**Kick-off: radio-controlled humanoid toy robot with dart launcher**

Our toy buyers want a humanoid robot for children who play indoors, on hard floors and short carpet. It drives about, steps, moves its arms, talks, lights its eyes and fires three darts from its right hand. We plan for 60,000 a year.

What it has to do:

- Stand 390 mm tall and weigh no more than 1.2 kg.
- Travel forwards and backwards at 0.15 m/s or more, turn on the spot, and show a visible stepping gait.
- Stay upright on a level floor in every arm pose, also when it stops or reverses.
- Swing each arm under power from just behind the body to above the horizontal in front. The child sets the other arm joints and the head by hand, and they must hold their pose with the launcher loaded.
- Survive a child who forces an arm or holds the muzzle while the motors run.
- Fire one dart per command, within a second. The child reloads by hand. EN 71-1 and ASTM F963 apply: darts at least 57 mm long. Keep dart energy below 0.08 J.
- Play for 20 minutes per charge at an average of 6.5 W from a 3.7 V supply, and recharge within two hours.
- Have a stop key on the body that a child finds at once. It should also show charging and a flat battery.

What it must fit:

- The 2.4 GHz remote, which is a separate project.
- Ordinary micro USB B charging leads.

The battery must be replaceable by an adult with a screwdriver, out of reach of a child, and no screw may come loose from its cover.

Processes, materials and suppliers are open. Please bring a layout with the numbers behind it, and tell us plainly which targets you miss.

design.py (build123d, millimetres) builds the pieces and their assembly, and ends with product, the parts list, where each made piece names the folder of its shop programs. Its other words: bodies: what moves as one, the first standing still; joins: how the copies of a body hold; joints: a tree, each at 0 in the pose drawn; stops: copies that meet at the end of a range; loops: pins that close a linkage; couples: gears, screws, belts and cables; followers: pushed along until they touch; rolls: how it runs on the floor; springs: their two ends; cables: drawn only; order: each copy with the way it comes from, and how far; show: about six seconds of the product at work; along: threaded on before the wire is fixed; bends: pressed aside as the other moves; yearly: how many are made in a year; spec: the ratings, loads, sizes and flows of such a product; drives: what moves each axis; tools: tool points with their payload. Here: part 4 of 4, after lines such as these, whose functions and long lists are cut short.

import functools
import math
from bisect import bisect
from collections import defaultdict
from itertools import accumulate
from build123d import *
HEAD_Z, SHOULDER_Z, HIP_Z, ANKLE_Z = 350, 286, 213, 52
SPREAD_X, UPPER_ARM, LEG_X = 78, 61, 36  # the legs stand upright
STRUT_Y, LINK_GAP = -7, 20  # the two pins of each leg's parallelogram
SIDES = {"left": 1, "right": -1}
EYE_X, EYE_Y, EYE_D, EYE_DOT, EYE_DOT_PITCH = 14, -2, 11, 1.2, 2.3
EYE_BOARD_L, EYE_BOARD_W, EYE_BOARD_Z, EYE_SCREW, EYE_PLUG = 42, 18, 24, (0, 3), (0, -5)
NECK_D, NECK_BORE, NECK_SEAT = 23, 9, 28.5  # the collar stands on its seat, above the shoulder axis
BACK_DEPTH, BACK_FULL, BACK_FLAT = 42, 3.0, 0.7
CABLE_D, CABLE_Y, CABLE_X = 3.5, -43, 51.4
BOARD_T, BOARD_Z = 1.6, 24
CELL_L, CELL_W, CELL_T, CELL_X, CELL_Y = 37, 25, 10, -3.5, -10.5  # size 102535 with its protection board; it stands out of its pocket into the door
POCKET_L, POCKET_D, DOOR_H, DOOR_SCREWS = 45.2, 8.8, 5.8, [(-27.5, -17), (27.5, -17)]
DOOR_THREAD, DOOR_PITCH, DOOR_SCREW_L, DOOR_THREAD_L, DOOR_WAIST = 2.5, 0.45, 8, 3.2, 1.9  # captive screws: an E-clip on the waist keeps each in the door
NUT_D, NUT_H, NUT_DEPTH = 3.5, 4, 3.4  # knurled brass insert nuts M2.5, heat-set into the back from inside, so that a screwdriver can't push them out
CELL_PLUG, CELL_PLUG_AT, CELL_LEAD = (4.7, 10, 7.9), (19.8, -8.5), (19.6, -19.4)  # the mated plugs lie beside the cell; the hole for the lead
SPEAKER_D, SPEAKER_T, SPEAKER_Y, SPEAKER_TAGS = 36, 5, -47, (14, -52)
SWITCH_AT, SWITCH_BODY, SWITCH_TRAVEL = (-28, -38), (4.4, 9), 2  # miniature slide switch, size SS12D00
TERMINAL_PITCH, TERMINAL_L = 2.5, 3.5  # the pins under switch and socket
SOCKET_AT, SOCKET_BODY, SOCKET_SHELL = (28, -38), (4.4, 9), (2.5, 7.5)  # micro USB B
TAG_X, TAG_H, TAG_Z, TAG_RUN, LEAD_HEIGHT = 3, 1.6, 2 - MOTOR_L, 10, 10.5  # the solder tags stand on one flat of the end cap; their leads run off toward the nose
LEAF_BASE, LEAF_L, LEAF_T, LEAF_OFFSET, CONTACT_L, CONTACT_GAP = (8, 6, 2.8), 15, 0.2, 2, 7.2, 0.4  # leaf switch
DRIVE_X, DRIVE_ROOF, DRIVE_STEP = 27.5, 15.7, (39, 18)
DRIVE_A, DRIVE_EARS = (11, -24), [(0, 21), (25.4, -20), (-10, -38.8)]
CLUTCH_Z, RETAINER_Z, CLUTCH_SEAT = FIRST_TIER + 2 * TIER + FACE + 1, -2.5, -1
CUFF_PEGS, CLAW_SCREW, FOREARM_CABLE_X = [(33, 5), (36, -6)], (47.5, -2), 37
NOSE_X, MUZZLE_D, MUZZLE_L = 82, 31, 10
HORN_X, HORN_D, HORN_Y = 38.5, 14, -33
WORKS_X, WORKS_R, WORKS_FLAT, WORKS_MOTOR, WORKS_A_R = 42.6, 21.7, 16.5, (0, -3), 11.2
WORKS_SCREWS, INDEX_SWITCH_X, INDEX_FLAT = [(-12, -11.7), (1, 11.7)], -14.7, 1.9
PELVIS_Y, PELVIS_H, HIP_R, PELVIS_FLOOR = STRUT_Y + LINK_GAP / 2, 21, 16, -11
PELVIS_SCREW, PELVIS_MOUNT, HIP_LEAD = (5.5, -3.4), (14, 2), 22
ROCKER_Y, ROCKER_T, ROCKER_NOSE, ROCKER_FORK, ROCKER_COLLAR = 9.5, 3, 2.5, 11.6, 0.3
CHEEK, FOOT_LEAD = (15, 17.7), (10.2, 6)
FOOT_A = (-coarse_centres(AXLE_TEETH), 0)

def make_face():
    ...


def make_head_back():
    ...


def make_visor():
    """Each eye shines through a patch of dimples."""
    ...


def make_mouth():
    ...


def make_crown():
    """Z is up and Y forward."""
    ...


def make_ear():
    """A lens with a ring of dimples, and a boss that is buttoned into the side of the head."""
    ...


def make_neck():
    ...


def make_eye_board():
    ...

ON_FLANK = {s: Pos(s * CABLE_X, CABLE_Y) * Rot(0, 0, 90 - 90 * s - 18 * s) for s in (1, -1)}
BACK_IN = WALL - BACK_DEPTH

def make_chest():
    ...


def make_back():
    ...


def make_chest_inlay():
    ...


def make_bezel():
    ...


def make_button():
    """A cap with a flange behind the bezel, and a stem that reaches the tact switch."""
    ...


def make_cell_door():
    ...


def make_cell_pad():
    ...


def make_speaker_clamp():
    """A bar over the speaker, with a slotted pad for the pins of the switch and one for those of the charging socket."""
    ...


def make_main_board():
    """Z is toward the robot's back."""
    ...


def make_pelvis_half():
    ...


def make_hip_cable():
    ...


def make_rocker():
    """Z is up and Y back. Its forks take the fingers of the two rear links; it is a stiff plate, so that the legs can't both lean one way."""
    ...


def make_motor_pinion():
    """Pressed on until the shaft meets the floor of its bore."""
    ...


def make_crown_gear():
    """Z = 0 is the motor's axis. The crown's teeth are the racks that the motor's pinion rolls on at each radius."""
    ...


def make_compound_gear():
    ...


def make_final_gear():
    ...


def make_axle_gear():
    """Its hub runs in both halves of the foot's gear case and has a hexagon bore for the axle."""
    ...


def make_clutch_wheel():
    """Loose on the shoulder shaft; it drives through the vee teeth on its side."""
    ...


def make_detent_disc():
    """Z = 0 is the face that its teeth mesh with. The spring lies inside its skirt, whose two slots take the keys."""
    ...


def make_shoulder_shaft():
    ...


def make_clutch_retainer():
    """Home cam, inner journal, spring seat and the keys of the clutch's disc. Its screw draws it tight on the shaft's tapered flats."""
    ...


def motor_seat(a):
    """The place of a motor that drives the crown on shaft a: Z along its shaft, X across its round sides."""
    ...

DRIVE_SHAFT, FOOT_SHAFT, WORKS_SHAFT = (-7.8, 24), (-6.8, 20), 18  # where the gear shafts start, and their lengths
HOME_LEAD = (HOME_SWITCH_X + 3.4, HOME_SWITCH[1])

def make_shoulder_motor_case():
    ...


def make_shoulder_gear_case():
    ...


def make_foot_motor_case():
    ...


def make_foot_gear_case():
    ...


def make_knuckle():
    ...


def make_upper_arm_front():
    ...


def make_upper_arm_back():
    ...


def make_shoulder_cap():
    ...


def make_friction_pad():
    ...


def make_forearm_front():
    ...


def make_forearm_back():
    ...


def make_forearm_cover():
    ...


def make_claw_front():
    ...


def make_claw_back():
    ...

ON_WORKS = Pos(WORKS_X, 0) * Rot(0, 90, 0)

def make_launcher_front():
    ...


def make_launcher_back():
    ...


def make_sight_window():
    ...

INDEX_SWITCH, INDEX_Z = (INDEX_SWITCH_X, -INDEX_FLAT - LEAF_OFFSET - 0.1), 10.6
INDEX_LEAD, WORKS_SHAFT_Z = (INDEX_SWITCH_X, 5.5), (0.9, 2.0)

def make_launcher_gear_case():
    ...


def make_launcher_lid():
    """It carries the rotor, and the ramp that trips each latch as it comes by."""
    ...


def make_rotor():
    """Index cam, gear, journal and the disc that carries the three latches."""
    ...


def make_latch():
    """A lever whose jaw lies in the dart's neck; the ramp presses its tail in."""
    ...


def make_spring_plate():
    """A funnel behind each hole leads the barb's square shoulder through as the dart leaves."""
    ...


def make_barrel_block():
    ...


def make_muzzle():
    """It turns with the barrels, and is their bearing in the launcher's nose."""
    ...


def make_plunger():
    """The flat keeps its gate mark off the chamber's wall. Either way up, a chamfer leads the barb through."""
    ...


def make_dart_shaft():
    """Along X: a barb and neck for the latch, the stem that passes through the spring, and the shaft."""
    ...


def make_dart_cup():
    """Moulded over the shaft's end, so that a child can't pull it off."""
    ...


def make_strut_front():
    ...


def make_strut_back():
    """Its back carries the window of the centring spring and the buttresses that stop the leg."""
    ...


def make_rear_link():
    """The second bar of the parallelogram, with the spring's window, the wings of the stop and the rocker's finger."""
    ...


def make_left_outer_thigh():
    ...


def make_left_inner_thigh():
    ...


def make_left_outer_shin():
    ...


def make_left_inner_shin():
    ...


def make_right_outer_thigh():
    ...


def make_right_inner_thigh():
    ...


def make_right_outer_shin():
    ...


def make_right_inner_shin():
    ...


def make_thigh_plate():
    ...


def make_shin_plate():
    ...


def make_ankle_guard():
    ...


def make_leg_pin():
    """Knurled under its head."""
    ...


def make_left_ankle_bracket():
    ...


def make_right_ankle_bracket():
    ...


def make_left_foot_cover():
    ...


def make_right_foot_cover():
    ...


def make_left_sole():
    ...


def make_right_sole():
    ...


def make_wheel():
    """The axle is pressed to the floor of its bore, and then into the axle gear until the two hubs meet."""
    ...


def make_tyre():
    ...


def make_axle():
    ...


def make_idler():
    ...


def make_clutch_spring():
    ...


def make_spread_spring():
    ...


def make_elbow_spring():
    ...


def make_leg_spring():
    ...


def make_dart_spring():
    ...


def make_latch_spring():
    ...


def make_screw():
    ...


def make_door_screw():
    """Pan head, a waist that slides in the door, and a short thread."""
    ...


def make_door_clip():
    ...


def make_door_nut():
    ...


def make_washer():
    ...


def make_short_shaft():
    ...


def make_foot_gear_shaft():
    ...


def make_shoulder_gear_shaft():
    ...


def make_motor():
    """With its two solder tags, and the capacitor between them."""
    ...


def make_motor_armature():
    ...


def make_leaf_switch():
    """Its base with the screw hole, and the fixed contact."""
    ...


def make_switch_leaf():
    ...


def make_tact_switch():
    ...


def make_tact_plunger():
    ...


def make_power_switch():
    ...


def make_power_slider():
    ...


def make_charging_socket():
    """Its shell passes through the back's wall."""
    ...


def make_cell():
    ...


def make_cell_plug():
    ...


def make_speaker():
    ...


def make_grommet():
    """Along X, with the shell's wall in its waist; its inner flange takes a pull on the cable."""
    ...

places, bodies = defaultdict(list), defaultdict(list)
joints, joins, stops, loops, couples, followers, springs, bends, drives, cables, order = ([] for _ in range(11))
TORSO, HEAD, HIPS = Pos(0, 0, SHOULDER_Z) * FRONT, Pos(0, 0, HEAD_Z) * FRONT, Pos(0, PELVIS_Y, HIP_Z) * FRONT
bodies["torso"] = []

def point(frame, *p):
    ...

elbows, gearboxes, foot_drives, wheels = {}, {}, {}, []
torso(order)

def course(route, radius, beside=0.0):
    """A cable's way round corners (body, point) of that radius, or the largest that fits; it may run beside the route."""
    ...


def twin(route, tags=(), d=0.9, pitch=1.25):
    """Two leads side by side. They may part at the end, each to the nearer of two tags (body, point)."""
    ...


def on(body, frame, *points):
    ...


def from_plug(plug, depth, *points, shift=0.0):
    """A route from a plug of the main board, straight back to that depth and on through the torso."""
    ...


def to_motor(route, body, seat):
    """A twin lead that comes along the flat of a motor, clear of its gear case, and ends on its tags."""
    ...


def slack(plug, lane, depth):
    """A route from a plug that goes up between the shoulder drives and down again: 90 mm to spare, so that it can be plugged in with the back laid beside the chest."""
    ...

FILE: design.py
def wiring():
    (x, y), z, end, rise = CELL_PLUG_AT, POCKET_D - BACK_DEPTH - CELL_PLUG[2] / 2, CELL_PLUG[1] / 2, CELL_LEAD[1] - 0.7
    supply = from_plug("cell", -7, (-1.5, -52, -7), (-1.5, rise, -7), (-1.5, rise, -24), (x, rise, -24), (x, rise, z), (x, y - end, z))
    for colour, d, pole in (("red", 1.3, -2.5), ("yellow", 0.9, 0), ("black", 1.3, 2.5)):  # plus, thermistor, minus
        tail = on("torso", TORSO, (x, y + end, z + pole), (x, CELL_Y + 11, z + pole), (CELL_X + CELL_L / 2, CELL_Y + 11, z + pole))
        cables.extend({"d": d, "finish": f"{colour} plastic", "through": run} for run in (course(supply, 6.5, pole), course(tail, 4.5)))
    tips = BACK_IN + SPEAKER_T + TERMINAL_L
    for plug, (a, b), lane in (("switch", SWITCH_AT, -7.5), ("charger", SOCKET_AT, 7.5)):
        between = b - TERMINAL_PITCH / 2
        twin(slack(plug, lane, -12) + on("torso", TORSO, (lane, between - 8, -21), (a, between - 8, -21), (a, between, -21), (a, between, tips + 4.5)), on("torso", TORSO, (a, b, tips), (a, b - TERMINAL_PITCH, tips)))
    twin(slack("speaker", 3.8, 5) + on("torso", TORSO, (3.8, -54, -21), (*SPEAKER_TAGS, -28), (*SPEAKER_TAGS, BACK_IN + 2.7)))
    twin(from_plug("eyes", 13, (2, 2, 0), (0, 12, 0), (0, NECK_SEAT, 0)) + on("head", HEAD, (0, -18, 0), (0, EYE_Y + EYE_PLUG[1], 10), (0, EYE_Y + EYE_PLUG[1], EYE_BOARD_Z - BOARD_T)))
    for side, s in SIDES.items():
        box, frame, plug, lane, foot_body = gearboxes[side], Pos(s * LEG_X, 0, 0), f"{side} shoulder", STRUT_Y + 12, f"{side} foot"
        twin(from_plug(plug, 12, shift=s * 1.25) + on("torso", box, (*HOME_LEAD, -16), (*HOME_LEAD, RETAINER_Z + 0.2 - LEAF_BASE[2])))
        to_motor(from_plug(plug, 1, shift=-s * 1.25) + on("torso", TORSO, (s * (DRIVE_X - LEAD_HEIGHT), DRIVE_A[1], 1)), "torso", box * motor_seat(DRIVE_A))
        across_torso = [(HIP_LEAD, -46, 9)] if s > 0 else [(3, -46, 8.7), (-12, -46, 5)]
        across = [(FOOT_LEAD[0] + 1.3, 0, 32), (12, -4, 24)] if s > 0 else [(-FOOT_LEAD[0], 16, 33), (15.2, 14, 33), (15.2, 4, 26)]
        to_motor(from_plug(foot_body, 9, *across_torso, (s * HIP_LEAD, -46, 1.5 - PELVIS_Y), (s * HIP_LEAD, HIP_Z - SHOULDER_Z + ROCKER_Y, 1.5 - PELVIS_Y))
                 + on(f"{side} leg", frame, (-s * 7, lane, HIP_Z), (-s * 7, lane, 196), (s * FOOT_LEAD[0], lane, 164), (s * FOOT_LEAD[0], lane, 70))
                 + on(foot_body, frame, (s * FOOT_LEAD[0], FOOT_LEAD[1], 39), *across), foot_body, foot_drives[side] * motor_seat(FOOT_A))
    hand, works, root = "right forearm", elbows["right"] * ON_WORKS, WORKS_MOTOR[1] - LEAD_HEIGHT
    twin(on(hand, works, (INDEX_SWITCH_X, INDEX_SWITCH[1] + 3, INDEX_Z + 3), (*INDEX_LEAD, INDEX_Z + 3), (*INDEX_LEAD, -5.5))
         + on(hand, elbows["right"], (HORN_X - 1.5, root - 0.5, 13), (HORN_X, root - 0.5, 1.8)))
    to_motor(on(hand, elbows["right"], (HORN_X - 1.8, root, 0)), hand, works * Pos(*WORKS_MOTOR))
    inboard = {-1: from_plug("launcher", 0) + on("torso", TORSO * ON_FLANK[-1], (-7, 0, 0)), 1: on("torso", TORSO * ON_FLANK[1], (-8, 0, 0))}
    outboard = {-1: [(20, 11, -35), (58, -18, -36), (58, HORN_Y - 11, -16), (HORN_X, HORN_Y - 12, 0), (HORN_X, HORN_Y, 0), (HORN_X, root - 0.6, 0)],
                1: [(34, -20, -28), (67, -8, -27), (64, 27, -16), (FOREARM_CABLE_X, 32, 0), (FOREARM_CABLE_X, 19.5, 0), (FOREARM_CABLE_X, 9, 0)]}
    for side, s in SIDES.items():  # each hangs free from the flank to the top of the forearm
        flank = inboard[s] + on("torso", TORSO * ON_FLANK[s], (1.5, 0, 0), (5, 0, 0), (8.5, 0.9 * s, -1.2))
        cables.append({"d": CABLE_D, "finish": "black rubber", "through": course(flank, 25) + course(on(f"{side} forearm", elbows[side], *outboard[s]), 25)})


# Rails: cell 3.7 V (9 A at most), 2.5 A with everything running and 3.9 A with every motor starting, through its 5 A plug, a resettable fuse that holds 2.5 A and a 35 A MOSFET.
# The slide switch works that MOSFET's gate and so cuts every drive, as does a plugged-in USB lead. 3.0 V, 0.1 A for controller, radio and sound memory, which sleep while it is off.
# USB 5 V, 0.5 A, to the charger, which reads the cell's thermistor by the yellow lead. The controller reads its status and the cell's voltage, and shows both by a lamp behind the chest button.
# Feet: first double bridge, limited to 0.83 A a motor, the robot's speed ramped at 0.7 m/s2, a twin lead down each leg. Shoulders: second double bridge, limited to 0.68 A a motor, a twin lead each, and one to each home switch (controller inputs).
# Launcher: MOSFET behind a current limiter of 0.7 A with a thermal cut-out, and one input for its index switch, by the four-core cable of the right arm; that of the left arm is an empty sleeve.
# Eyes: a transistor, by a twin lead through the neck. Speaker: bridge amplifier. The chest button is the stop and wake key.
wiring()

WHITE, RED, GREY, WINE, BLACK, NATURAL = "#f1f1f3 plastic", "#b5121b plastic", "#a9abae plastic", "#55090f plastic", "#151515 plastic", "#ece8dc plastic"
ACETAL = "acetal (POM)"
MADE = [
    ("ABS", WHITE, "Face, Head back, Neck, Chest, Back, Cell door, Upper arm front, Forearm front, Forearm back, Launcher front, Launcher back, Shin plate, Ankle guard, Left outer thigh, Left inner thigh, Right outer thigh, Right inner thigh, Left foot cover, Right foot cover, Left sole, Right sole"),
    ("ABS", RED, "Crown, Chest inlay, Shoulder cap, Forearm cover, Thigh plate, Left outer shin, Left inner shin, Right outer shin, Right inner shin"),
    ("ABS", GREY, "Pelvis half, Knuckle, Upper arm back, Strut front, Strut back, Left ankle bracket, Right ankle bracket"),
    ("ABS", BLACK, "Muzzle, Speaker clamp"),
    ("ABS", NATURAL, "Shoulder motor case, Shoulder gear case, Foot motor case, Foot gear case, Launcher gear case, Launcher lid, Spring plate"),
    ("PC", WINE, "Visor, Mouth, Ear, Bezel, Button, Claw front, Claw back, Sight window, Barrel block"),
    (ACETAL, NATURAL, "Motor pinion, Crown gear, Compound gear, Final gear, Axle gear, Clutch wheel, Detent disc, Shoulder shaft, Clutch retainer, Rotor, Latch, Plunger, Rocker, Wheel, Idler"),
    (ACETAL, GREY, "Rear link"),
    ("PP", "#f58a12 plastic", "Dart shaft"),
    ("PP", BLACK, "Hip cable"),
    ("TPE", "#e01f14 plastic", "Dart cup"),
    ("TPE", "dark grey rubber", "Tyre"),
    ("rubber NBR", "black rubber", "Friction pad"),
    ("foam", "dark grey rubber", "Cell pad"),
    ("cold-heading steel C10C", "zinc steel", "Leg pin"),
    ("steel C45", "zinc steel", "Axle"),
    ("spring steel", "steel", "Clutch spring, Spread spring, Elbow spring, Leg spring, Dart spring, Latch spring"),
    ("FR4", "green plastic", "Main board, Eye board"),
]
MOTOR_130 = "130 brushed DC motor 3.7 V, 7000 rpm, 1.2 mN m, with knurled shaft and 100 nF suppression capacitor"
LEAF_SWITCH, TACT_SWITCH, SLIDE_SWITCH = "leaf switch, normally open, 12 V 0.1 A", "tact switch 6 x 6 x 5, 12 V 50 mA", "miniature slide switch SPDT 30 V 0.3 A"
BOUGHT = {
    "Screw": {"bought": "TAPPING 2.6x8"},
    "Door screw": {"bought": "captive pan head screw M2.5 x 8 with waisted shank", "material": "steel", "finish": "zinc steel", "grams": 0.5,
                   "threads": [{"male": True, "d": DOOR_THREAD, "pitch": DOOR_PITCH, "from": [0, 0, DOOR_THREAD_L - DOOR_SCREW_L], "to": [0, 0, -DOOR_SCREW_L]}]},
    "Door clip": {"bought": "DIN6799 1.9"},
    "Door nut": {"bought": f"INSERT M{DOOR_THREAD}x{NUT_H}"},
    "Washer": {"bought": "washer ISO 7093 M2.5", "material": "steel", "finish": "zinc steel"},
    "Short shaft": {"bought": f"ISO2338 2x{WORKS_SHAFT}"},
    "Foot gear shaft": {"bought": f"ISO2338 2x{FOOT_SHAFT[1]}"},
    "Shoulder gear shaft": {"bought": f"ISO2338 2x{DRIVE_SHAFT[1]}"},
    "Motor": {"bought": MOTOR_130, "material": "steel", "finish": "zinc steel", "grams": 12},
    "Motor armature": {"bought": MOTOR_130, "material": "steel", "finish": "steel", "grams": 5},
    "Leaf switch": {"bought": LEAF_SWITCH, "material": "PA6", "finish": BLACK, "grams": 0.3},
    "Switch leaf": {"bought": LEAF_SWITCH, "material": "phosphor bronze", "finish": "brass", "flexible": True, "grams": 0.06},
    "Tact switch": {"bought": TACT_SWITCH, "material": "PA6", "finish": BLACK, "grams": 0.25},
    "Tact plunger": {"bought": TACT_SWITCH, "material": "PA6", "finish": BLACK, "grams": 0.05},
    "Power switch": {"bought": SLIDE_SWITCH, "material": "steel", "finish": "steel", "grams": 0.6},
    "Power slider": {"bought": SLIDE_SWITCH, "material": "PA6", "finish": BLACK, "grams": 0.1},
    "Charging socket": {"bought": "micro USB B socket with solder tags, 5 V 1 A", "material": "steel", "finish": "steel", "grams": 0.4},
    "Cell": {"bought": "lithium polymer battery 3.7 V 0.75 Ah, 12 C, with 6 A protection board and 10k thermistor", "material": "aluminium", "finish": "aluminium", "grams": 21},
    "Cell plug": {"bought": "in-line connector, 3 poles, 2.5 mm pitch, keyed, 5 A", "material": "PA6", "finish": NATURAL, "grams": 0.5},
    "Speaker": {"bought": "speaker 36 mm 8 ohm 0.5 W", "material": "steel", "finish": "blackened steel", "grams": 8},
    "Grommet": {"bought": "strain relief grommet, moulded on to its 3.5 mm cable", "material": "TPE", "finish": "black rubber", "grams": 0.25},
}

if __name__ == "__main__":
    assembly = Compound(children=[
        *[place * make_face() for place in places["Face"]],  # Face
        *[place * make_head_back() for place in places["Head back"]],  # Head back
        *[place * make_neck() for place in places["Neck"]],  # Neck
        *[place * make_chest() for place in places["Chest"]],  # Chest
        *[place * make_back() for place in places["Back"]],  # Back
        *[place * make_cell_door() for place in places["Cell door"]],  # Cell door
        *[place * make_upper_arm_front() for place in places["Upper arm front"]],  # Upper arm front
        *[place * make_forearm_front() for place in places["Forearm front"]],  # Forearm front
        *[place * make_forearm_back() for place in places["Forearm back"]],  # Forearm back
        *[place * make_launcher_front() for place in places["Launcher front"]],  # Launcher front
        *[place * make_launcher_back() for place in places["Launcher back"]],  # Launcher back
        *[place * make_shin_plate() for place in places["Shin plate"]],  # Shin plate
        *[place * make_ankle_guard() for place in places["Ankle guard"]],  # Ankle guard
        *[place * make_left_outer_thigh() for place in places["Left outer thigh"]],  # Left outer thigh
        *[place * make_left_inner_thigh() for place in places["Left inner thigh"]],  # Left inner thigh
        *[place * make_right_outer_thigh() for place in places["Right outer thigh"]],  # Right outer thigh
        *[place * make_right_inner_thigh() for place in places["Right inner thigh"]],  # Right inner thigh
        *[place * make_left_foot_cover() for place in places["Left foot cover"]],  # Left foot cover
        *[place * make_right_foot_cover() for place in places["Right foot cover"]],  # Right foot cover
        *[place * make_left_sole() for place in places["Left sole"]],  # Left sole
        *[place * make_right_sole() for place in places["Right sole"]],  # Right sole
        *[place * make_crown() for place in places["Crown"]],  # Crown
        *[place * make_chest_inlay() for place in places["Chest inlay"]],  # Chest inlay
        *[place * make_shoulder_cap() for place in places["Shoulder cap"]],  # Shoulder cap
        *[place * make_forearm_cover() for place in places["Forearm cover"]],  # Forearm cover
        *[place * make_thigh_plate() for place in places["Thigh plate"]],  # Thigh plate
        *[place * make_left_outer_shin() for place in places["Left outer shin"]],  # Left outer shin
        *[place * make_left_inner_shin() for place in places["Left inner shin"]],  # Left inner shin
        *[place * make_right_outer_shin() for place in places["Right outer shin"]],  # Right outer shin
        *[place * make_right_inner_shin() for place in places["Right inner shin"]],  # Right inner shin
        *[place * make_pelvis_half() for place in places["Pelvis half"]],  # Pelvis half
        *[place * make_knuckle() for place in places["Knuckle"]],  # Knuckle
        *[place * make_upper_arm_back() for place in places["Upper arm back"]],  # Upper arm back
        *[place * make_strut_front() for place in places["Strut front"]],  # Strut front
        *[place * make_strut_back() for place in places["Strut back"]],  # Strut back
        *[place * make_left_ankle_bracket() for place in places["Left ankle bracket"]],  # Left ankle bracket
        *[place * make_right_ankle_bracket() for place in places["Right ankle bracket"]],  # Right ankle bracket
        *[place * make_muzzle() for place in places["Muzzle"]],  # Muzzle
        *[place * make_speaker_clamp() for place in places["Speaker clamp"]],  # Speaker clamp
        *[place * make_shoulder_motor_case() for place in places["Shoulder motor case"]],  # Shoulder motor case
        *[place * make_shoulder_gear_case() for place in places["Shoulder gear case"]],  # Shoulder gear case
        *[place * make_foot_motor_case() for place in places["Foot motor case"]],  # Foot motor case
        *[place * make_foot_gear_case() for place in places["Foot gear case"]],  # Foot gear case
        *[place * make_launcher_gear_case() for place in places["Launcher gear case"]],  # Launcher gear case
        *[place * make_launcher_lid() for place in places["Launcher lid"]],  # Launcher lid
        *[place * make_spring_plate() for place in places["Spring plate"]],  # Spring plate
        *[place * make_visor() for place in places["Visor"]],  # Visor
        *[place * make_mouth() for place in places["Mouth"]],  # Mouth
        *[place * make_ear() for place in places["Ear"]],  # Ear
        *[place * make_bezel() for place in places["Bezel"]],  # Bezel
        *[place * make_button() for place in places["Button"]],  # Button
        *[place * make_claw_front() for place in places["Claw front"]],  # Claw front
        *[place * make_claw_back() for place in places["Claw back"]],  # Claw back
        *[place * make_sight_window() for place in places["Sight window"]],  # Sight window
        *[place * make_barrel_block() for place in places["Barrel block"]],  # Barrel block
        *[place * make_motor_pinion() for place in places["Motor pinion"]],  # Motor pinion
        *[place * make_crown_gear() for place in places["Crown gear"]],  # Crown gear
        *[place * make_compound_gear() for place in places["Compound gear"]],  # Compound gear
        *[place * make_final_gear() for place in places["Final gear"]],  # Final gear
        *[place * make_axle_gear() for place in places["Axle gear"]],  # Axle gear
        *[place * make_clutch_wheel() for place in places["Clutch wheel"]],  # Clutch wheel
        *[place * make_detent_disc() for place in places["Detent disc"]],  # Detent disc
        *[place * make_shoulder_shaft() for place in places["Shoulder shaft"]],  # Shoulder shaft
        *[place * make_clutch_retainer() for place in places["Clutch retainer"]],  # Clutch retainer
        *[place * make_rotor() for place in places["Rotor"]],  # Rotor
        *[place * make_latch() for place in places["Latch"]],  # Latch
        *[place * make_plunger() for place in places["Plunger"]],  # Plunger
        *[place * make_rocker() for place in places["Rocker"]],  # Rocker
        *[place * make_wheel() for place in places["Wheel"]],  # Wheel
        *[place * make_idler() for place in places["Idler"]],  # Idler
        *[place * make_rear_link() for place in places["Rear link"]],  # Rear link
        *[place * make_dart_shaft() for place in places["Dart shaft"]],  # Dart shaft
        *[place * make_hip_cable() for place in places["Hip cable"]],  # Hip cable
        *[place * make_dart_cup() for place in places["Dart cup"]],  # Dart cup
        *[place * make_tyre() for place in places["Tyre"]],  # Tyre
        *[place * make_friction_pad() for place in places["Friction pad"]],  # Friction pad
        *[place * make_cell_pad() for place in places["Cell pad"]],  # Cell pad
        *[place * make_leg_pin() for place in places["Leg pin"]],  # Leg pin
        *[place * make_axle() for place in places["Axle"]],  # Axle
        *[place * make_clutch_spring() for place in places["Clutch spring"]],  # Clutch spring
        *[place * make_spread_spring() for place in places["Spread spring"]],  # Spread spring
        *[place * make_elbow_spring() for place in places["Elbow spring"]],  # Elbow spring
        *[place * make_leg_spring() for place in places["Leg spring"]],  # Leg spring
        *[place * make_dart_spring() for place in places["Dart spring"]],  # Dart spring
        *[place * make_latch_spring() for place in places["Latch spring"]],  # Latch spring
        *[place * make_main_board() for place in places["Main board"]],  # Main board
        *[place * make_eye_board() for place in places["Eye board"]],  # Eye board
        *[place * make_screw() for place in places["Screw"]],  # Screw
        *[place * make_door_screw() for place in places["Door screw"]],  # Door screw
        *[place * make_door_clip() for place in places["Door clip"]],  # Door clip
        *[place * make_door_nut() for place in places["Door nut"]],  # Door nut
        *[place * make_washer() for place in places["Washer"]],  # Washer
        *[place * make_short_shaft() for place in places["Short shaft"]],  # Short shaft
        *[place * make_foot_gear_shaft() for place in places["Foot gear shaft"]],  # Foot gear shaft
        *[place * make_shoulder_gear_shaft() for place in places["Shoulder gear shaft"]],  # Shoulder gear shaft
        *[place * make_motor() for place in places["Motor"]],  # Motor
        *[place * make_motor_armature() for place in places["Motor armature"]],  # Motor armature
        *[place * make_leaf_switch() for place in places["Leaf switch"]],  # Leaf switch
        *[place * make_switch_leaf() for place in places["Switch leaf"]],  # Switch leaf
        *[place * make_tact_switch() for place in places["Tact switch"]],  # Tact switch
        *[place * make_tact_plunger() for place in places["Tact plunger"]],  # Tact plunger
        *[place * make_power_switch() for place in places["Power switch"]],  # Power switch
        *[place * make_power_slider() for place in places["Power slider"]],  # Power slider
        *[place * make_charging_socket() for place in places["Charging socket"]],  # Charging socket
        *[place * make_cell() for place in places["Cell"]],  # Cell
        *[place * make_cell_plug() for place in places["Cell plug"]],  # Cell plug
        *[place * make_speaker() for place in places["Speaker"]],  # Speaker
        *[place * make_grommet() for place in places["Grommet"]],  # Grommet
    ])

product = {
    "name": "Radio-controlled humanoid toy robot with dart launcher",
    "yearly": 60000,
    "pieces": {name: {"folder": name.lower().replace(" ", "_"), "material": material, "finish": finish} for material, finish, names in MADE for name in names.split(", ")} | BOUGHT,
    "bodies": dict(bodies), "joins": joins, "joints": joints, "stops": stops, "loops": loops, "couples": couples, "followers": followers,
    "springs": springs, "bends": bends, "drives": drives, "cables": cables, "order": order,
    "rolls": {"along": [0, -1, 0], "wheels": wheels},
    "tools": [{"on": "Muzzle-1", "at": point(elbows["right"], NOSE_X + MUZZLE_L, 0, 0), "payload_kg": 0.01}, {"on": "Claw front-1", "at": point(elbows["left"], 71, -9, 0), "payload_kg": 0.01}],
    "show": [
        {"light": True, "move": {"left shoulder spread": -60, "right shoulder spread": -60, "neck": 25}, "seconds": 1},
        {"move": {"roll": 80, "left hip": 8, "left shoulder swing": -15, "right shoulder swing": 25, "left elbow": -20}, "seconds": 0.7},
        {"move": {"roll": 160, "left hip": -8, "left shoulder swing": 25, "right shoulder swing": -15, "neck": -25}, "seconds": 0.9},
        {"move": {"roll": 240, "left hip": 0, "right shoulder swing": 90, "left shoulder swing": 45, "right elbow": -30, "left arm twist": 45, "neck": 0}, "seconds": 1.1},
        *[step for dart, turn in ((1, 60), (3, 180), (2, 300)) for step in ({"move": {"launcher rotor": turn}, "seconds": 0.4}, {"move": {f"dart {dart}": 30}, "seconds": 0.1})],
        {"move": {"left shoulder swing": 110, "left elbow": -70, "right shoulder swing": 30, "right shoulder spread": -10, "right elbow": 60, "right arm twist": 30}, "seconds": 1},
    ],
    "spec": {"size": [None, None, 390], "grams": 1025, "volts": 3.7, "watts": 6.5, "run_hours": 0.33},
}
